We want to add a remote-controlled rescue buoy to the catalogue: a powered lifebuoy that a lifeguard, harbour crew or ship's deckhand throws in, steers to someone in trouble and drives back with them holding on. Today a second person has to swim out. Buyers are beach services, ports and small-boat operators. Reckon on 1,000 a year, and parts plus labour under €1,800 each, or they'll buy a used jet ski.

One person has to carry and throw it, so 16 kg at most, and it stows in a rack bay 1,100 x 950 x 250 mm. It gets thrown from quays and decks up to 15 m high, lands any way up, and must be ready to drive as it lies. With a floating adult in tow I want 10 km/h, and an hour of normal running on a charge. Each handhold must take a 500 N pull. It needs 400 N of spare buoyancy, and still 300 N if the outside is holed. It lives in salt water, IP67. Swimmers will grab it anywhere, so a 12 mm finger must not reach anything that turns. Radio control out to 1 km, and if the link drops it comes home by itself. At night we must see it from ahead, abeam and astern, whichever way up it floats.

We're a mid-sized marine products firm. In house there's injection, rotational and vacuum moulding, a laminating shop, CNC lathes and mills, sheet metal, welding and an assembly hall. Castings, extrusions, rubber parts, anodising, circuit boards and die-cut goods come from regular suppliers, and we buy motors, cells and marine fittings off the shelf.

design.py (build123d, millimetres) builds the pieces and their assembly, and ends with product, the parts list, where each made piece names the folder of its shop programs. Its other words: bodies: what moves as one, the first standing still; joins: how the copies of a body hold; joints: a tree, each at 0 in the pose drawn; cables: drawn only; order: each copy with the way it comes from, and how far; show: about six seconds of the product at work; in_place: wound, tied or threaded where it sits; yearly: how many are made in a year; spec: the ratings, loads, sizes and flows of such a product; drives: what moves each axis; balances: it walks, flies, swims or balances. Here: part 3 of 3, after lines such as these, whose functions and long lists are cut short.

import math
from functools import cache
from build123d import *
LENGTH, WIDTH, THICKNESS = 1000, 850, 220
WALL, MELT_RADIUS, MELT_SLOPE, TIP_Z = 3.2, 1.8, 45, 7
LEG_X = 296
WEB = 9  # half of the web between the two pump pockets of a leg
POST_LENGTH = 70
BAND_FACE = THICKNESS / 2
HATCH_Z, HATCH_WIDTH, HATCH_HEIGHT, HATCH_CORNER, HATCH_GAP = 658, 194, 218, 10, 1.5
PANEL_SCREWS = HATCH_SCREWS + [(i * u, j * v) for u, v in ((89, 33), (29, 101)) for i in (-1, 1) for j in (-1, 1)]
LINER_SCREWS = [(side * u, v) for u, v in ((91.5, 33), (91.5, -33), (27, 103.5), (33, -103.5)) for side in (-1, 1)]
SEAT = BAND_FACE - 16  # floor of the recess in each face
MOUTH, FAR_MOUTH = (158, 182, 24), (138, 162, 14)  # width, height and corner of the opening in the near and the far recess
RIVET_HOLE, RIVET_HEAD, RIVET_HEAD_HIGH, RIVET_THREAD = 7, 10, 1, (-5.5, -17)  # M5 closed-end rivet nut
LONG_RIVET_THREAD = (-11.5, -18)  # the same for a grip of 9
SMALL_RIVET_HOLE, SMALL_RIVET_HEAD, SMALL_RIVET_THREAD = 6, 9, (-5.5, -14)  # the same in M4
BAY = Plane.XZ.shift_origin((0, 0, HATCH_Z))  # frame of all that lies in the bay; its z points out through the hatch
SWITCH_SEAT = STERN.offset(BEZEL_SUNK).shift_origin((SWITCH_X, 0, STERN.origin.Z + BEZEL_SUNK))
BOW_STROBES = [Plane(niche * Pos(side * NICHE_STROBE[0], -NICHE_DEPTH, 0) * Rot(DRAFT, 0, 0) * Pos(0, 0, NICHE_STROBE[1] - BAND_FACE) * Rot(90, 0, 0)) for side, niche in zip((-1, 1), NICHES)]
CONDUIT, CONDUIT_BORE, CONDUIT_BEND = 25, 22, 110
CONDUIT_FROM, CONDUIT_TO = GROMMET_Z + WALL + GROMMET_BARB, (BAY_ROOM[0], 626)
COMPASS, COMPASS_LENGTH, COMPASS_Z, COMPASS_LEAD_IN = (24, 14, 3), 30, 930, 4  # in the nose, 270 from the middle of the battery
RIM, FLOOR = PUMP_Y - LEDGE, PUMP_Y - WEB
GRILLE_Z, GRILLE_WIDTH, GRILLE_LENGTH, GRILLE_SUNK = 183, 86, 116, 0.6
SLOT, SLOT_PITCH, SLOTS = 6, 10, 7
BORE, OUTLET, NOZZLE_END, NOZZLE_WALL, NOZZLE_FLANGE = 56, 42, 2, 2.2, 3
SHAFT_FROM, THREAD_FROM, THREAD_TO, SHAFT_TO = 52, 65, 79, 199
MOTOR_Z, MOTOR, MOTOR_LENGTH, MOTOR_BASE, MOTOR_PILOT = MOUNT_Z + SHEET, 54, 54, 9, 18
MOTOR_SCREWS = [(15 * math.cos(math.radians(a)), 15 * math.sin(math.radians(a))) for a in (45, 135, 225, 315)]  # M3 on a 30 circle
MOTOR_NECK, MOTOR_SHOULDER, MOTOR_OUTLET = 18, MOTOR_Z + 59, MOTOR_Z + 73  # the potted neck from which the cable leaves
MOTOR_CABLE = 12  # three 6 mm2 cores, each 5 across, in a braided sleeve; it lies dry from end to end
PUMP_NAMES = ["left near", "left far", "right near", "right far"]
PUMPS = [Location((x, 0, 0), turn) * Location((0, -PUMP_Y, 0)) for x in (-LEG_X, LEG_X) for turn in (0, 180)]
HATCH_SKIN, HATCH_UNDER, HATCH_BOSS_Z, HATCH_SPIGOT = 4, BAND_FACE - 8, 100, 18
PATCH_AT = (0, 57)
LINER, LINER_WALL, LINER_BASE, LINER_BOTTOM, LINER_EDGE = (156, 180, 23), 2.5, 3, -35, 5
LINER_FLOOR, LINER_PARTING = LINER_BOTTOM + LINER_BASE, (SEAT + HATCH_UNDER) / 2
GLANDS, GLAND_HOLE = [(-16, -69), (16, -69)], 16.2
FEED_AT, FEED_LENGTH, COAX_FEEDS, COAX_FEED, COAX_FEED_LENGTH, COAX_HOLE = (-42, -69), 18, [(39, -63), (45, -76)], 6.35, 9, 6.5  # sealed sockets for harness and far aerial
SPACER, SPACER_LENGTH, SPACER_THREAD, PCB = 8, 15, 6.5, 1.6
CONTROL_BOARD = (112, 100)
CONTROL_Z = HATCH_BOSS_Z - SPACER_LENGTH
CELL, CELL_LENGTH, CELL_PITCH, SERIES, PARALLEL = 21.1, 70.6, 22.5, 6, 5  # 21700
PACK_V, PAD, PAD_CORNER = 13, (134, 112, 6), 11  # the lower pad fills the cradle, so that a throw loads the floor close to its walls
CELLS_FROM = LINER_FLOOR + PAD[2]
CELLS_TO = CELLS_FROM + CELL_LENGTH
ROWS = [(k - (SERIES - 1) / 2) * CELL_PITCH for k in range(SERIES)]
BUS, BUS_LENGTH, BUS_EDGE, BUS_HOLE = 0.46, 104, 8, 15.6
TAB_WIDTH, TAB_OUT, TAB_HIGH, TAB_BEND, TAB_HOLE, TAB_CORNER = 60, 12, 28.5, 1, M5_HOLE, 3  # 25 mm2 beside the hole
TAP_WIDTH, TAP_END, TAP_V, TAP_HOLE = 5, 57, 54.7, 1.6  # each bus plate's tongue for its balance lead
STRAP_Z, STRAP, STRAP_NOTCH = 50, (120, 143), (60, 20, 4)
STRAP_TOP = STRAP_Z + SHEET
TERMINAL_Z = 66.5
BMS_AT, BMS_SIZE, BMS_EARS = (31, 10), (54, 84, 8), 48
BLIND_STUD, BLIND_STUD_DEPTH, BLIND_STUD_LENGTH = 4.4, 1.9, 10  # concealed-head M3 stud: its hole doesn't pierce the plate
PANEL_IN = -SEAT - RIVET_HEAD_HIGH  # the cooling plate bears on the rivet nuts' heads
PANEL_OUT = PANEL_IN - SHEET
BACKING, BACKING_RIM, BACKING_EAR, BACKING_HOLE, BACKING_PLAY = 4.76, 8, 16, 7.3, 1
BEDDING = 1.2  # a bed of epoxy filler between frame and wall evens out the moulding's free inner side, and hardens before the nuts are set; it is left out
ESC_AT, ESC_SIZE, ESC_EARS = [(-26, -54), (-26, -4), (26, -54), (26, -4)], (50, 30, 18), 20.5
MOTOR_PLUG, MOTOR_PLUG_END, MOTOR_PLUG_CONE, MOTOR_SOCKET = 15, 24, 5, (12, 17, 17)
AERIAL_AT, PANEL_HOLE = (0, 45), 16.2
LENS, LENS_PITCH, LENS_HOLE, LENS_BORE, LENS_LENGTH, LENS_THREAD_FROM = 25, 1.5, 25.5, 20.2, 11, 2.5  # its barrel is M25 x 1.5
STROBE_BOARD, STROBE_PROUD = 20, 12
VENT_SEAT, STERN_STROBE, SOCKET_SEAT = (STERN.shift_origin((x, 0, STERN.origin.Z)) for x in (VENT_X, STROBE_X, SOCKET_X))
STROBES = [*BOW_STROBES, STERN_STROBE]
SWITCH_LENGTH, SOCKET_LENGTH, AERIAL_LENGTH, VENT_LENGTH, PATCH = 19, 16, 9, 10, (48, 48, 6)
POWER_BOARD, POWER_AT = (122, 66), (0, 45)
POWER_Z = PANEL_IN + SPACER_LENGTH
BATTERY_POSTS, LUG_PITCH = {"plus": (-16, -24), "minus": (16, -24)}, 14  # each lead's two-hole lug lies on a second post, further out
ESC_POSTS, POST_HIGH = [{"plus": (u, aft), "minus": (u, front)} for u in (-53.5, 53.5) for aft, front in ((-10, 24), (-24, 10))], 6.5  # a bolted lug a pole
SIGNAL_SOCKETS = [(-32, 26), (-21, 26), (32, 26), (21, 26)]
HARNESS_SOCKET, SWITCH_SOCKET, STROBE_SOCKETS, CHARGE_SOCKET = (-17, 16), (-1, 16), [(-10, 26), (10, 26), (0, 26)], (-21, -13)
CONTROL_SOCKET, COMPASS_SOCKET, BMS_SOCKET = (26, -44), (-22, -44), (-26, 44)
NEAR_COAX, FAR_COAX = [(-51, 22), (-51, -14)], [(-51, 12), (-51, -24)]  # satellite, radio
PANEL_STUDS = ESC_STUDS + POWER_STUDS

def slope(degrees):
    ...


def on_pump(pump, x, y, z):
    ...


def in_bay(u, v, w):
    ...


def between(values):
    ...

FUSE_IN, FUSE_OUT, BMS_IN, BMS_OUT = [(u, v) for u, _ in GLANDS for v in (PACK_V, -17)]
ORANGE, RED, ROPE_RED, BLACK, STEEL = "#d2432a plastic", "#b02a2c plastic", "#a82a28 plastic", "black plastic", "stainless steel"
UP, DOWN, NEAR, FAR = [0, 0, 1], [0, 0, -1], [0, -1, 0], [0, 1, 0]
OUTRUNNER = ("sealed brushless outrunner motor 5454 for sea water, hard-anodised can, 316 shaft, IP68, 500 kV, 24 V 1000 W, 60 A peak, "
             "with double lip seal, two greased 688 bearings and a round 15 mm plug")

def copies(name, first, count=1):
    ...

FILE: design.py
def of_pump(k, name, count=1):
    handed = {"Impeller": ("Left impeller", "Right impeller"), "Shaft": ("Left shaft", "Shaft"), "Drive pin": ("Left drive pin", "Drive pin")}
    if name in handed:
        return copies(handed[name][k // 2], k % 2 + 1)
    return copies(name, k * count + 1, count)


def put(names, way=None, travel=40):
    return {"put": names, "from": way, "travel": travel} if way else {"put": names}


def thread(male, d, pitch, start, end):
    return {"male": male, "d": d, "pitch": pitch, "from": start, "to": end}


def z_thread(male, d, pitch, start, end):
    return thread(male, d, pitch, [0, 0, start], [0, 0, end])


def made(folder, material, finish, **more):
    return {"folder": folder, "material": material, "finish": finish, **more}


def bought(name, material, finish, grams, **more):
    return {"bought": name, "material": material, "finish": finish, "grams": grams, **more}


def a4(name):
    return {"bought": name, "material": "stainless steel 316", "finish": STEEL}


def pump_steps(k):
    """Each pump is built on the bench, and slid into its pocket from the tail, cable first, until the motor's neck is in the grommet.
    Both pins are pressed on an anvil before the motor is there: the coupling's on the loose shaft, the impeller's where the shaft stands out behind the duct."""
    def own(name, count=1):
        return of_pump(k, name, count)

    name = PUMP_NAMES[k]
    face, floor = (FAR, NEAR) if k % 2 else (NEAR, FAR)
    motor = own("Motor stator") + own("Motor rotor") + own("Motor seal") + own("Motor bearing outer ring", 2) + own("Motor bearing inner ring", 2)
    return [
        {"group": f"{name} motor", "steps": [put(own("Motor mount")), put(motor, UP, 70), put(own("Motor screw", 4), DOWN)]},
        {"group": f"{name} shaft", "steps": [put(own("Shaft")), put(own("Coupling"), UP), put(own("Coupling pin"), floor)]},
        {"group": f"{name} stator", "steps": [put(own("Nozzle")), put(own("Bush"), UP, 70)]},
        {"group": f"{name} pump", "steps": [
            put(own("Duct")), put(own("Insert", 2), UP, 50), put(own("Shaft seal"), UP, 70), put([f"@{name} shaft"], UP, 200), put(own("Drive pin"), floor),
            put(own("Impeller"), DOWN, 60), put(own("Impeller nut"), DOWN), put([f"@{name} motor"], UP, 70), put(own("Mount screw", 2), UP, 80), put(own("Set screw"), floor),
            put([f"@{name} stator"], DOWN, 70), put(own("Nozzle screw", 6), DOWN, 120)]},
        put([f"@{name} pump"], DOWN, 300), put(own("Post", 4), face, 110), put(own("Intake plate"), face, 110), put(own("Plate screw", 4), face),
    ]


def backing_step(k, side):
    """Each half goes in aslant through the near opening, and is swung down behind the far lip."""
    swing, reach = 50, 300
    aft = in_bay(0, min(v for _, v in PANEL_SCREWS) - BACKING_EAR / 2, WALL + BEDDING - SEAT)
    return {"put": [f"Backing frame-{k}"], "turn": {"at": list(aft), "axis": [1, 0, 0], "angle": swing},
            "path": [[side * MOUTH[0] / 3.3, -5, 0], [0, -reach * math.sin(math.radians(swing)), reach * math.cos(math.radians(swing))]]}


def strobe_steps(k, seat):
    """The lens goes in from outside, lead first; its nut comes through the near opening."""
    inward, bay = list(seat.z_dir), seat.z_dir * (BAY.origin - seat.origin).dot(seat.z_dir)
    return [{"group": f"strobe {k}", "steps": [put([f"Strobe lens-{k}"]), put([f"Strobe board-{k}"], inward), put([f"Lens seal-{k}"], inward)]},
            put([f"@strobe {k}"], list(-seat.z_dir), 70), {"put": [f"Lens nut-{k}"], "path": [list(bay), [0, -THICKNESS, 0]]}]


def cable(d, colour, *stations):
    return {"d": d, "finish": f"{colour} rubber", "through": [["hull", list(point), list(Vector(way).normalized())] for point, way in stations]}


def bay_way(u, v, w):
    return in_bay(u, v, w) - BAY.origin


def bay_cable(d, colour, *stations):
    return cable(d, colour, *[(in_bay(*point), bay_way(*way)) for point, way in stations])


def runs(d, *corners):
    """Stations along straight runs, whose corners are rounded to three diameters."""
    points = [Vector(corner) for corner in corners]
    ways = [(end - start).normalized() for start, end in zip(points, points[1:])]
    stations = [(points[0], ways[0])]
    for corner, come, go in zip(points[1:], ways, ways[1:]):
        reach = 3 * d * slope(come.get_angle(go) / 2)
        stations += [(corner - come * reach, come), (corner + go * reach, go)]
    return [*stations, (points[-1], ways[-1])]


def laid(d, colour, *corners):
    return bay_cable(d, colour, *runs(d, *corners))

def motor_cable(k):
    """From the motor's neck up its own conduit, and by a loop beside the liner to its plug on the controller."""
    (u, v), neck = ESC_AT[k], on_pump(PUMPS[k], 0, 0, MOTOR_OUTLET)
    side, mouth, low, w = math.copysign(1, u), CONDUIT_TO[1] - HATCH_Z, ESC_TOP + MOTOR_SOCKET[2] / 2, -neck.Y
    stations = [(neck, UP)]
    for angle in (0, math.pi / 4, math.pi / 2):
        x, z = LEG_X - CONDUIT_BEND * (1 - math.cos(angle)), CONDUIT_TO[1] - CONDUIT_BEND * (1 - math.sin(angle))
        stations.append(((side * x, neck.Y, z), (-side * math.sin(angle), 0, math.cos(angle))))
    lane, turns = (92, [(mouth, 30), (72, 30), (72, low + 5)]) if k % 2 else (105, [(50, w), (50, low)])
    loop = [(CONDUIT_TO[0], mouth, w), *[(lane, *turn) for turn in ((mouth, w), *turns, (v, low))], (abs(u), v, low)]
    return cable(MOTOR_CABLE, "black", *stations, *runs(MOTOR_CABLE, *[in_bay(side * a, b, c) for a, b, c in loop]))


def to_power_board(d, colour, socket, *corners, high=0.0):
    """By these corners, on at the height of the last, and down into a socket of the power board, or onto a post that is so high."""
    end = (POWER_AT[0] + socket[0], POWER_AT[1] + socket[1])
    return laid(d, colour, *corners, (*end, corners[-1][2]), (*end, POWER_Z + PCB + high))


def stern_lead(d, colour, seat, length, socket, lane, level, *past):
    """From a part in the stern well down behind the liner, round a loop, and forward in this lane and at this level."""
    x, start, drop, aft = seat.origin.X, seat.origin.Z - HATCH_Z + length, -LINER[1] / 2 - 2.5, -112 - 3 * d
    return to_power_board(d, colour, socket, (x, start, 0), (x, drop, 0), (x, drop, -31), (x - 12, aft, -33), (lane, aft, level), *[(u, v, level) for u, v in past])


def bow_lead(k):
    """From a bow strobe down its way in the foam, and by a loop in front of the liner to the power board."""
    seat, socket, front, level = BOW_STROBES[k], STROBE_SOCKETS[k], LINER[1] / 2 + 14, -50
    lane, apex = math.copysign(40, socket[0]), 25
    start, way = BAY.to_local_coords(seat.offset(PCB - STROBE_PROUD).origin), BAY.to_local_coords(BAY.origin + seat.z_dir)
    mouth = start + way * ((front - start.Y) / way.Y)
    return to_power_board(2.5, "yellow", socket, start, mouth, (mouth.X, front, apex), (lane, front, apex), (lane, front, level))


def tab_lead(side, colour, terminal):
    """A loop from an end plate's tab to the fuse or the management unit: the pack can give on its pads without pulling at the tab."""
    u, apex = side * (TAB_U - BATTERY_LEAD / 2), PACK_V + 37
    return laid(BATTERY_LEAD, colour, *[(*at, TERMINAL_Z) for at in ((u, PACK_V), (u, apex), (terminal[0], apex), (terminal[0], terminal[1] + 6))])


def battery_lead(k, colour, terminal, post):
    (u, v), low, high, loop = GLANDS[k], -67, -56, math.copysign(66, GLANDS[k][0])
    return laid(BATTERY_LEAD, colour, (u, terminal[1] - 6, TERMINAL_Z), (u, v, TERMINAL_Z), (u, v, low), (u, -122, low), (loop, -122, high), (loop, -29, high), (u, -29, high),
                (u, 7, high), (post[0], POWER_AT[1] + post[1], POWER_Z + PCB + 4))


def to_bms(d, colour, pin, *corners):
    """By these corners, and down into this pin of the management unit's balance plug."""
    end = (BMS_AT[0] - BMS_SIZE[0] / 2 + 3 + 2.5 * pin, BMS_AT[1] + BMS_SIZE[1] / 2 - 3)
    return laid(d, colour, *corners, (*corners[-1][:2], TAP_TOP), (*end, TAP_TOP), (*end, STRAP_TOP + BMS_SIZE[2]))


def balance_lead(k):
    """From a bus plate's tongue, up between two cells and through the strap's notch."""
    u, v, under, notch = between(ROWS)[k], PACK_V + TAP_V, STRAP_Z - 2.5, STRAP_NOTCH[0] / 2 - 4
    detour = [(u, v, under), (math.copysign(notch, u), v, under)] * (abs(u) > notch)
    return to_bms(1.5, "white", (1, 2, 3, 5, 6)[k], (u, v, CELLS_TO + BUS if k % 2 else CELLS_FROM), *detour)


def on_control_board(socket, height):
    return (-socket[0], socket[1], CONTROL_Z - PCB - height)


def near_coax(socket, beside):
    (u, v, w), front, lane = on_control_board(socket, 1.5), PATCH_AT[1] + beside, CONTROL_BOARD[0] / 2 + 12 + beside
    return laid(1.8, "brown", (18, front, BAND_FACE - HATCH_SKIN - PATCH[2]), (18, front, w + 4), (lane, front, w + 4), (lane, v, w), (u, v, w))


def far_coax(k):
    """One lead from the far aerial to its socket in the liner's floor, and one from there to the control board."""
    (u, v, w), (fu, fv), (au, av), top, beside = on_control_board(FAR_COAX[k], 1.5), COAX_FEEDS[k], AERIAL_AT, PANEL_OUT + AERIAL_LENGTH, 2.2 * k - 1.1
    lane, level, aft = POWER_BOARD[0] / 2 + 4 - beside, -50, -106 + beside
    below = [(au, av - beside, top - 4), (au, av - beside, top + 4), (lane, av - beside, top + 4), (lane, av - beside, level), (lane, aft, level), (fu, aft, level), (fu, fv, level)]
    rise = CONTROL_BOARD[0] / 2 + 7 - beside
    above = [(fu, fv, 70), (fu + 13, fv, 70), (fu + 13, fv + 13, 58), (rise, fv + 25, 58), (rise, fv + 25, w - 4), (rise, v, w - 2), (u, v, w)]
    return [laid(1.8, "brown", *below, (fu, fv, LINER_FLOOR - COAX_FEED_LENGTH)), laid(1.8, "brown", (fu, fv, LINER_FLOOR + COAX_FEED_LENGTH), *above)]


def harness():
    """Inside the liner, the sealed socket's two tails run to the control board; outside, its plug's two branches run to the power board and the compass."""
    (u, v), head, tip, level = FEED_AT, LINER_FLOOR + 8, LINER_FLOOR - FEED_LENGTH + 3, -56

    def tail(d, socket, beside, aft, far):
        su, sv, w = on_control_board(socket, 3)
        return laid(d, "grey", (u, v + beside, head), (u, v + beside, 8), (u, aft, 44), (far, aft, 44), (far, aft, w), (su, aft, w), (su, sv - 4, w))

    return [tail(5, CONTROL_SOCKET, -3, -79, 20), tail(3, COMPASS_SOCKET, 3, -74.6, 0),
            to_power_board(5, "grey", HARNESS_SOCKET, (u, v - 8, tip), (u, -100, tip), (-8, -100, level), (-8, 30, level), (HARNESS_SOCKET[0], 40, level)),
            laid(3, "grey", (u - 8, v, tip), (-70, v, tip), (-70, 100, tip), (0, 100, 0), (0, COMPASS_Z - HATCH_Z, 0))]


def controller_leads(k):
    """The plus lug is M5 and the minus lug M4, so that the pair can't be bolted on reversed."""
    (u, v), posts, aft = ESC_AT[k], ESC_POSTS[k], k % 2 == 0
    side, edge, top = math.copysign(1, u), v + (11.5 if aft else -11.5), -39 if aft else -51
    return [to_power_board(d, colour, socket, (u + side * out, edge, ESC_TOP), (u + side * out, edge, level), high=high)
            for d, colour, socket, out, level, high in ((5, "red", posts["plus"], 20, top - 6, POST_HIGH), (5, "black", posts["minus"], 10, top, POST_HIGH), (2.5, "white", SIGNAL_SOCKETS[k], 4, top, 0))]


TAB_U = ROWS[-1] + TAB_OUT
BATTERY_LEAD = 8  # 16 mm2
ESC_TOP, STRAP_END, TAP_TOP = PANEL_IN + ESC_SIZE[2], STRAP_TOP + BMS_SIZE[2] / 2, TERMINAL_Z + 6
THERMISTOR = (CELL_PITCH, PACK_V, 10)  # glued between two cells in the middle of the pack
POST_THREADS = [z_thread(True, 4, 0.7, 0, -10), z_thread(False, 4, 0.7, POST_LENGTH, POST_LENGTH - 12)]

product = {
    "name": "Remote-controlled U-shaped rescue buoy",
    "yearly": 1000,
    "pieces": {
        "Hull": made("hull", "HDPE", ORANGE),  # UV-stabilised rotomoulding polyethylene
        "Hatch": made("hatch", "ASA", "#cc432c plastic"),
        "Intake plate": made("intake_plate", "PA6-GF30", RED),
        "Duct": made("duct", "PA6-GF30", BLACK),
        "Nozzle": made("nozzle", "PA6-GF30", BLACK),
        "Left impeller": made("left_impeller", "PA6-GF30", "dark grey plastic"),
        "Right impeller": made("right_impeller", "PA6-GF30", "dark grey plastic"),
        "Shaft": made("shaft", "stainless steel 316", STEEL, threads=[z_thread(True, 8, 1.25, THREAD_FROM, THREAD_TO)]),
        "Left shaft": made("left_shaft", "stainless steel 316", STEEL, threads=[z_thread(True, 8, 1.25, THREAD_FROM, THREAD_TO)]),
        "Coupling": made("coupling", "stainless steel 316", STEEL),
        "Bush": made("bush", "acetal (POM)", "white plastic"),
        "Motor mount": made("motor_mount", "aluminium 5052-H32", "dark grey anodised aluminium"),
        "Cooling plate": made("cooling_plate", "aluminium 5052-H32", "#b02a2c anodised aluminium"),
        "Backing frame": made("backing_frame", "aluminium 5052-H32", "aluminium"),
        "Gasket": made("gasket", "foam", "black rubber"),  # closed-cell EPDM
        "Strobe lens": made("strobe_lens", "PC", "clear", threads=[z_thread(True, LENS, LENS_PITCH, LENS_THREAD_FROM, LENS_LENGTH)]),
        "Bay liner": made("bay_liner", "PC-ABS V0", "light grey plastic"),
        "Cell holder": made("cell_holder", "PC-ABS V0", BLACK),
        "Bus plate": made("bus_plate", "copper", "copper"),
        "End plate": made("end_plate", "copper", "copper"),
        "Battery pad": made("battery_pad", "foam", "black rubber"),
        "Battery strap": made("battery_strap", "aluminium 6061-T6", "aluminium"),
        "Control board": made("control_board", "FR4", "green"),
        "Power board": made("power_board", "FR4", "green"),
        "Strobe board": made("strobe_board", "FR4", "white"),

        "Foam core": bought("expandable polystyrene resin beads, flame retardant, steamed in place to rigid closed-cell foam of 16 kg/m3, 43 litres", "resin", "white plastic", 690),
        "Conduit": bought("flexible polyethylene conduit tube 25 x 22", "HDPE", BLACK, 47, flexible=True),
        "Compass": bought("potted three-axis compass module, I2C, 3.3 V, IP68, with its lead", "ABS", BLACK, 13),
        "Left rope": bought("braided polypropylene rope 7 mm", "fabric", ROPE_RED, 25, flexible=True),
        "Right rope": bought("braided polypropylene rope 7 mm", "fabric", ROPE_RED, 25, flexible=True),
        "Rivet nut": bought("closed-end rivet nut M5, splined shank, with under-head seal", "stainless steel 316", STEEL, 3.7, set=True, threads=[z_thread(False, 5, 0.8, *RIVET_THREAD)]),
        "Long rivet nut": bought("closed-end rivet nut M5 for a grip of 8 to 10.5, splined shank, with under-head seal", "stainless steel 316", STEEL, 4, set=True,
                                 threads=[z_thread(False, 5, 0.8, *LONG_RIVET_THREAD)]),
        "Hatch sleeve": bought("headed compression limiter for M5, knurled, 7.5 x 10", "stainless steel 316", STEEL, 2.1),
        "Liner rivet nut": bought("closed-end rivet nut M4, splined shank, with under-head seal", "stainless steel 316", STEEL, 2.6, set=True, threads=[z_thread(False, 4, 0.7, *SMALL_RIVET_THREAD)]),
        "Web insert": bought("hexagon through insert M4 x 18, 8 across flats", "stainless steel 316", STEEL, 6.2, threads=[z_thread(False, 4, 0.7, WEB, -WEB)]),
        "Grommet": bought("snap-in pipe-to-tank sealing grommet, 25 mm hole, for 18 mm, IP68", "rubber EPDM", "grey rubber", 5),
        "Shaft seal": bought("rubber-cased lip seal 3/8 x 5/8 x 5/32 inch, stainless spring", "rubber NBR", "black rubber", 1),
        "Motor stator": bought(OUTRUNNER, "aluminium 6061-T6", "black anodised aluminium", 225, threads=[thread(False, 3, 0.5, [x, y, MOTOR_Z], [x, y, MOTOR_Z + 7]) for x, y in MOTOR_SCREWS]),
        "Motor rotor": bought(OUTRUNNER, "stainless steel 316", STEEL, 115),  # the wet shaft is of the coupling's steel; bell and bearings lie dry behind the seal
        "Motor seal": bought(OUTRUNNER, "rubber FKM", "black rubber", 1),
        "Motor bearing outer ring": bought(OUTRUNNER, "stainless steel 420", STEEL, 2.5),
        "Motor bearing inner ring": bought(OUTRUNNER, "stainless steel 420", STEEL, 1.3),
        "Post": bought("hexagon spacer M4 x 70, male-female, A4", "stainless steel 316", STEEL, 23, threads=POST_THREADS),
        "Strap post": bought("hexagon spacer M4 x 70, male-female, anodised", "aluminium 6061-T6", "aluminium", 7.5, threads=POST_THREADS),
        "Spacer": bought("round spacer M3 x 15, tapped through", "aluminium 6061-T6", "aluminium", 1.7, threads=[z_thread(False, 3, 0.5, 0, SPACER_LENGTH)]),
        "Blind spacer": bought("round spacer M3 x 15, blind thread in each end", "aluminium 6061-T6", "aluminium", 1.8,
                               threads=[z_thread(False, 3, 0.5, 0, SPACER_THREAD), z_thread(False, 3, 0.5, SPACER_LENGTH, SPACER_LENGTH - SPACER_THREAD)]),
        "Blind stud": bought("concealed-head self-clinching stud M3 x 10", "stainless steel 304", STEEL, 0.7, threads=[z_thread(True, 3, 0.5, 0, BLIND_STUD_LENGTH)]),
        "Hull vent": bought("membrane vent plug M16 x 1.5 with its seal, IP68", "PA6", BLACK, 3, threads=[z_thread(True, 16, 1.5, 0, VENT_LENGTH)]),
        "Liner vent": bought("self-adhesive vent 10.2 mm, IP67: a membrane on a polyester carrier", "PET", "white plastic", 0.1),
        "Harness socket": bought("twelve-pole panel socket M16 with seal, tails and keyed angle plug, IP68, 60 V 3 A", "PA6", BLACK, 14, threads=[z_thread(True, 16, 1, 0, 12)]),
        "Aerial socket": bought("SMA bulkhead coupler with seal, IP68", "brass C360", "nickel", 4, threads=[z_thread(True, COAX_FEED, 0.706, 0, COAX_FEED_LENGTH)]),
        "Aerial socket nut": bought("SMA panel nut 1/4-36", "brass C360", "nickel", 0.4, threads=[z_thread(False, COAX_FEED, 0.706, 0, 2)]),
        "Lens nut": bought("gland lock nut M25 x 1.5", "PA6", "grey plastic", 2.7, threads=[z_thread(False, LENS, LENS_PITCH, 0, 6)]),
        "Speed controller": bought("potted sensorless brushless speed controller 24 V 80 A, reversible, current limit set to 60 A, aluminium base, ring lugs, keyed socket with three 4 mm 80 A contacts", "aluminium 6061-T6", "black anodised aluminium", 72),
        "Main switch": bought("rotary selector switch 16 mm with square 24 mm bezel and panel seal, two detents, changeover contact, IP67, 36 V 2 A", "stainless steel 316", STEEL, 30, threads=[z_thread(True, 16, 1, 0, 12)]),
        "Charging socket": bought("two-pole charging socket M16 with cap, IP68, 30 V 10 A", "PA6", BLACK, 12, threads=[z_thread(True, 16, 1, 0, 12)]),
        "Far aerial": bought("satellite and 433 MHz puck antenna, IP67, M16 stud", "ASA", BLACK, 35, threads=[z_thread(True, 16, 1, 0, AERIAL_LENGTH)]),
        "Near aerial": bought("satellite and 433 MHz adhesive patch antenna", "ABS", BLACK, 22),
        "Panel nut": bought("panel nut M16 x 1", "brass C360", "nickel", 3, threads=[z_thread(False, 16, 1, 0, 3)]),
        "Gland nut": bought("gland lock nut M16 x 1.5", "PA6", "grey plastic", 1.3, threads=[z_thread(False, 16, 1.5, 0, 5)]),
        "Bay seal": bought("closed-cell silicone sponge cord ring 4.8 x 660, 70 kPa at 25%", "foam", "#b5553c rubber", 5),
        "Cell": bought("tabless lithium-ion cell 21700, 3.6 V 5 Ah, 50 A, 7 mOhm, to 80 C, in its sleeve", "steel DC01", "#3f9f6a plastic", 69),
        "Cell ring": bought("self-adhesive insulating ring 20.3 x 11 x 0.5", "PET", "white plastic", 0.15),
        "Fuse": bought("bolt-down fuse 32 V 150 A in its holder", "PA6", BLACK, 30),
        "Battery management unit": bought("battery protection unit (BMS) 6S 24 V 150 A with thermistor, balancer and a four-wire serial port that gives 3.3 V", "aluminium 6061-T6", "red anodised aluminium", 95),
        "Gland": {"bought": "GLAND M16"},
        "Insert": a4("INSERT M4x8"),
        "Lens seal": {"bought": "ORING 28x2"},
        "Screw seal": {"bought": "ORING 3x1.5"},
        # The pumps' screws and posts go in with a weak threadlocker that suits plastics; screws in rivet nuts have a nylon locking patch: 2 N m on M5, and 0.3 on the liner's M4.
        "Stud": a4("STUD M3x12"),
        "Nut": a4("ISO10511 M3"),
        "Impeller nut": a4("ISO7040 M8"),
        "Drive pin": a4("ISO2338 3x12"),
        "Left drive pin": a4("ISO2338 2.5x14"),
        "Coupling pin": a4("ISO2338 3x16"),
        "Set screw": a4("ISO4026 M4x5"),
        "Motor screw": a4("ISO4762 M3x8"),
        "Mount screw": a4("ISO4762 M4x10"),
        "Nozzle screw": a4("TAPPING 2.9x13"),
        "Plate screw": a4("ISO7380 M4x10"),
        "Strap screw": a4("ISO7380 M4x10"),
        "Liner screw": a4("ISO7380 M4x16"),
        "Board screw": a4("ISO7380 M3x6"),
        "Spacer screw": a4("ISO7380 M3x14"),
        "Cooling plate screw": a4("ISO7380 M5x20"),
        "Hatch screw": {**a4("ISO7380 M5x25"), "finish": "blackened steel"},
    },
    "bodies": {"hull": ["Hull-1"], **{f"{name} rotor": [copy for piece, count in (("Motor rotor", 1), ("Motor bearing inner ring", 2), ("Coupling", 1), ("Set screw", 1), ("Coupling pin", 1), ("Shaft", 1),
                                                                               ("Drive pin", 1), ("Impeller", 1), ("Impeller nut", 1)) for copy in of_pump(k, piece, count)]
                                      for k, name in enumerate(PUMP_NAMES)}},
    "joins": [
        *[["Foam core-1", copy, "press"] for copy in copies("Conduit", 1, 4)], ["Compass-1", "Foam core-1", "glue"],  # bedded in silicone
        ["Left rope-1", "Hull-1", "tie"], ["Right rope-1", "Hull-1", "tie"], ["Near aerial-1", "Hatch-1", "glue"],
        ["Battery pad-1", "Bay liner-1", "glue"], ["Battery pad-2", "Battery strap-1", "glue"], ["Liner vent-1", "Bay liner-1", "glue"],  # self-adhesive
        *[[copy, "Hull-1", "crimp"] for copy in copies("Rivet nut", 1, 4) + copies("Long rivet nut", 1, len(PANEL_SCREWS)) + copies("Liner rivet nut", 1, len(LINER_SCREWS))],
        *[[copy, "Hatch-1", "press"] for copy in copies("Hatch sleeve", 1, 4)],  # knurled
        *[[copy, "Hull-1", "press"] for copy in copies("Web insert", 1, 8)],  # pressed flush onto an anvil while the moulding is hot; it shrinks onto them
        *[[copy, "Hull-1", "snap"] for copy in copies("Grommet", 1, 4)],
        *[[copy, f"Duct-{k + 1}", "press"] for k in range(4) for copy in of_pump(k, "Insert", 2)],  # melted in with a hot tip
        *[[copy, "Bay liner-1", "press"] for copy in copies("Insert", 9, 4)],  # melted in with a hot tip
        *[[f"Bush-{k}", f"Nozzle-{k}", "press"] for k in range(1, 5)],  # knurled
        *[[*of_pump(k, inner), *of_pump(k, outer), "press"] for k in range(4) for inner, outer in (("Drive pin", "Shaft"), ("Coupling pin", "Coupling"), ("Shaft seal", "Duct"))],
        *[[f"Strobe board-{k}", f"Strobe lens-{k}", "glue"] for k in range(1, len(STROBES) + 1)],  # and potted from behind with silicone
        *[[f"Cell ring-{k + 1}", f"Cell-{k + 1}", "glue"] for k in range(SERIES * PARALLEL)],  # self-adhesive
        *[[copy, "Cooling plate-1", "press"] for copy in copies("Blind stud", 1, len(PANEL_STUDS))],  # clinched: the plate flows into their undercut
        *[[copy, "Battery strap-1", "press"] for copy in copies("Stud", 1, 4)],  # clinched likewise
        # The plates are laser welded to the cells' ends.
        *[[f"Bus plate-{k + 1}", copy, "weld"] for k in range(SERIES - 1) for copy in copies("Cell", k * PARALLEL + 1, 2 * PARALLEL)],
        *[[f"End plate-{k + 1}", copy, "weld"] for k, row in enumerate((0, SERIES - 1)) for copy in copies("Cell", row * PARALLEL + 1, PARALLEL)],
    ],
    # A positive turn drives ahead: the left pumps turn the other way round from the right ones.
    "joints": [{"name": f"{name} pump", "type": "hinge", "on": "hull", "moves": f"{name} rotor", "at": list(on_pump(pump, 0, 0, MOTOR_Z)), "axis": DOWN if "left" in name else UP}
               for name, pump in zip(PUMP_NAMES, PUMPS)],
    # Direct drive at 0.019 N m an ampere: 54 A rated, 60 A peak, 9100 rpm under load.
    "drives": [{"joint": f"{name} pump", "by": of_pump(k, "Motor stator") + of_pump(k, "Motor rotor"), "rated": 1.0, "peak": 1.1, "speed": 9100 * 6} for k, name in enumerate(PUMP_NAMES)],
    # It swims. At rest it trims 6 degrees by the tail. The casualty lies between the legs, with chest and arms on the hull: with 15 kg of that
    # weight anywhere up to 700 from the tails, the lower impellers stay wholly under water. The handles take the pull of the tow; 5 kg or more
    # borne on them alone trims any hull of this outline by the nose, and its pumps draw air until the weight moves aft.
    # While it floats empty, either way up, the three strobes show along the water over 270 degrees: from 110 to one side of the bow to 110 to the other, and astern.
    "balances": True,
    # Rails and what they feed:
    #   battery, 21.6 V (25.2 full), 25 Ah, 120 A peak: plus through the 150 A fuse, minus through the management unit, by two 16 mm2 leads to the power board;
    #     flat out it gives 110 A, and its cells warm by 3 K a minute; the rated 80 minutes are at a mean of 400 W. The management unit reports the cells'
    #     temperature, and from 60 C the control board holds the pumps to 50 A in all: a pack that starts at 45 C is empty at 72 C, under the 75 C cut-out.
    #     The charging socket feeds this rail with 8 A, ahead of the main switch, through a 10 A fuse and blocking diodes: its pins are dead without the charger.
    #   switched, 21.6 V, 120 A: behind the power board's four transistors. The main switch is the stop: turned off, it shorts their gates and cuts every drive.
    #     Each 80 A controller takes it by a 6 mm2 pair with lugs, bolted to 85 A posts, and feeds its motor (60 A peak) by a 3 x 6 mm2 cable down its own conduit.
    #     Only the two pumps on the face that lies in the water run. The harness takes 1 A of this rail to the control board.
    #   5 V, 1.5 A: the control board's step-down converter, for the buzzer and the three strobes (0.3 A each, by the harness and their leads).
    #   3.3 V, 0.3 A: its regulator, for microcontroller, radio, satellite receiver, attitude sensor with gyro, and the compass (by the harness's thin branch).
    #   signals: four throttle pulses by the harness and a white lead to each controller; two coaxial leads to each face's aerial; six balance leads and
    #     a thermistor to the management unit, and its serial lead to two optocouplers on the control board, so that no ground passes round the main switch.
    #     The motors are sensorless and have no brakes.
    # Each lead to the hatch or the cooling plate has a loop, so that these lift off far enough to unplug it. The motor's plug passes grommet and conduit.
    # Leads end on their sockets and posts: small plugs, lugs, and the lugs' screws and sealing boots are left out
    "cables": [
        *[motor_cable(k) for k in range(4)],
        *[lead for k in range(4) for lead in controller_leads(k)],
        tab_lead(-1, "red", FUSE_IN),
        tab_lead(1, "black", BMS_IN),
        battery_lead(0, "red", FUSE_OUT, BATTERY_POSTS["plus"]),
        battery_lead(1, "black", BMS_OUT, BATTERY_POSTS["minus"]),
        to_bms(1.5, "red", 0, (FUSE_IN[0] + 6, PACK_V, TAP_TOP - 10), (0, PACK_V, TAP_TOP - 10)),
        *[balance_lead(k) for k in range(SERIES - 1)],
        to_bms(1.2, "black", 4, THERMISTOR, (THERMISTOR[0], PACK_V + TAP_END + 2, THERMISTOR[2])),
        laid(2.5, "white", (56, BMS_AT[1] + BMS_SIZE[1] / 2, STRAP_END), (56, 79, STRAP_END), (56, 79, 77), (-50, 79, 77), (-50, 63, 80), (-BMS_SOCKET[0], 63, 80), on_control_board(BMS_SOCKET, 3)),
        *harness(),
        stern_lead(3, "black", SWITCH_SEAT, SWITCH_LENGTH, SWITCH_SOCKET, -4, -45, (-4, 30)),
        stern_lead(5, "black", SOCKET_SEAT, SOCKET_LENGTH, CHARGE_SOCKET, 0, -50, (0, 12)),
        stern_lead(2.5, "yellow", STERN_STROBE, PCB - STROBE_PROUD, STROBE_SOCKETS[2], 6, -48, (6, 58)),
        *[bow_lead(k) for k in range(2)],
        *[near_coax(socket, beside) for socket, beside in zip(NEAR_COAX, (-1.1, 1.1))],
        *[lead for k in range(2) for lead in far_coax(k)],
    ],
    "order": [
        put(["Hull-1"]),
        put(copies("Web insert", 1, 8), NEAR, 110),
        {"put": copies("Conduit", 1, 4), "in_place": "threaded"}, {"put": ["Foam core-1"], "in_place": "poured"},
        backing_step(1, 1), backing_step(2, -1), put(copies("Long rivet nut", 1, len(PANEL_SCREWS)), FAR),
        put(copies("Rivet nut", 1, 4) + copies("Liner rivet nut", 1, len(LINER_SCREWS)), NEAR), put(copies("Grommet", 1, 4), DOWN, 300),
        {"put": ["Compass-1"], "path": [[0, 0, HATCH_Z - COMPASS_Z], [0, -THICKNESS, 0]]},
        *[step for k, seat in enumerate(STROBES, 1) for step in strobe_steps(k, seat)],
        put(["Main switch-1", "Charging socket-1", "Hull vent-1"], DOWN, 50), {"put": ["Panel nut-2", "Panel nut-3", "Gland nut-1"], "path": [[0, 0, 100], [0, -THICKNESS, 0]]},
        *[step for k in range(4) for step in pump_steps(k)],
        {"group": "battery", "steps": [
            put(["Cell holder-1"]), *[put(copies("Cell ring", row * PARALLEL + 1, PARALLEL), NEAR) for row in range(1, SERIES, 2)], put(copies("Cell", 1, SERIES * PARALLEL), NEAR, 80),
            *[put(copies("Cell ring", row * PARALLEL + 1, PARALLEL), NEAR) for row in range(0, SERIES, 2)], put(["Cell holder-2"], NEAR),
            put(["Bus plate-1", "Bus plate-3", "Bus plate-5"], FAR), put(["Bus plate-2", "Bus plate-4", *copies("End plate", 1, 2)], NEAR)]},
        {"group": "strap", "steps": [
            put(["Battery strap-1"]), put(copies("Stud", 1, 4), FAR), put(["Fuse-1", "Battery management unit-1"], NEAR), put(copies("Nut", 9, 4), NEAR)]},
        # The two glands are tightened on the battery's leads with a slotted socket while the tub is empty; all other leads plug into its floor.
        {"group": "liner", "steps": [
            put(["Bay liner-1"]), put(copies("Insert", 9, 4), NEAR, 140), put([*copies("Gland", 1, 2), "Harness socket-1", *copies("Aerial socket", 1, 2)], NEAR, 160),
            put([*copies("Gland nut", 2, 2), "Panel nut-4", *copies("Aerial socket nut", 1, 2)], FAR), put(["Liner vent-1"], FAR),
            put(copies("Strap post", 1, 4), NEAR, 140), put(["Battery pad-1"], NEAR, 140), put(["@battery"], NEAR, 140), put(["Battery pad-2"], NEAR, 70),
            put(["@strap"], NEAR, 70), put(copies("Strap screw", 1, 4), NEAR, 70), put(["Bay seal-1"], FAR, 140), put(["Bay seal-2"], NEAR)]},
        put(["@liner"], NEAR, 170), put(copies("Liner screw", 1, len(LINER_SCREWS)), NEAR),
        {"group": "cooling plate", "steps": [
            put(["Cooling plate-1"]), put(copies("Blind stud", 1, len(PANEL_STUDS)), NEAR), put(["Far aerial-1"], FAR), put(["Panel nut-1"], NEAR),
            put(copies("Speed controller", 1, 4), NEAR), put(copies("Nut", 1, 8), NEAR),
            put(copies("Spacer", 1, 4), NEAR), put(["Power board-1"], NEAR), put(copies("Board screw", 1, 4), NEAR)]},
        # The leads of liner, stern well, bow strobes and motors are drawn out through the far opening and connected before it is shut; the fuse's link is bolted last, under the hatch.
        put(["Gasket-1"], FAR), put(["@cooling plate"], FAR, 70), put(copies("Cooling plate screw", 1, len(PANEL_SCREWS)), FAR),
        {"group": "hatch", "steps": [
            put(["Hatch-1"]), put(copies("Hatch sleeve", 1, 4), NEAR), put(["Near aerial-1"], FAR), put(copies("Spacer screw", 1, 4), NEAR), put(copies("Screw seal", 1, 4), FAR), put(copies("Blind spacer", 1, 4), FAR),
            put(["Control board-1"], FAR), put(copies("Board screw", 5, 4), FAR)]},
        put(["@hatch"], NEAR, 60), put(copies("Hatch screw", 1, 4), NEAR),
        {"put": ["Left rope-1", "Right rope-1"], "in_place": "tied"},
    ],
    "show": [
        {"light": True, "seconds": 0.5},
        {"move": {"left near pump": 1440, "right near pump": 1440}, "seconds": 2, "steady": True},
        {"move": {"left near pump": 2160, "right near pump": 720}, "seconds": 1.2, "steady": True},
        {"move": {"left far pump": 1440, "right far pump": 1440}, "seconds": 2.3, "steady": True},
    ],
    "spec": {
        "size": [WIDTH, THICKNESS, LENGTH], "grams": 15000, "volts": 21.6, "ip": 67,
        "loads": [{"on": "Hull-1", "newtons": 500, "way": DOWN, "at": [side * 318, 0, 831]} for side in (-1, 1)],  # a person in tow on either handle
        "flows": [{"of": "water", "bar": 0.6, "in": list(on_pump(pump, 0, RIM, GRILLE_Z)), "out": list(on_pump(pump, 0, 0, NOZZLE_END + 4)), "bore": SLOT} for pump in PUMPS],
    },
}
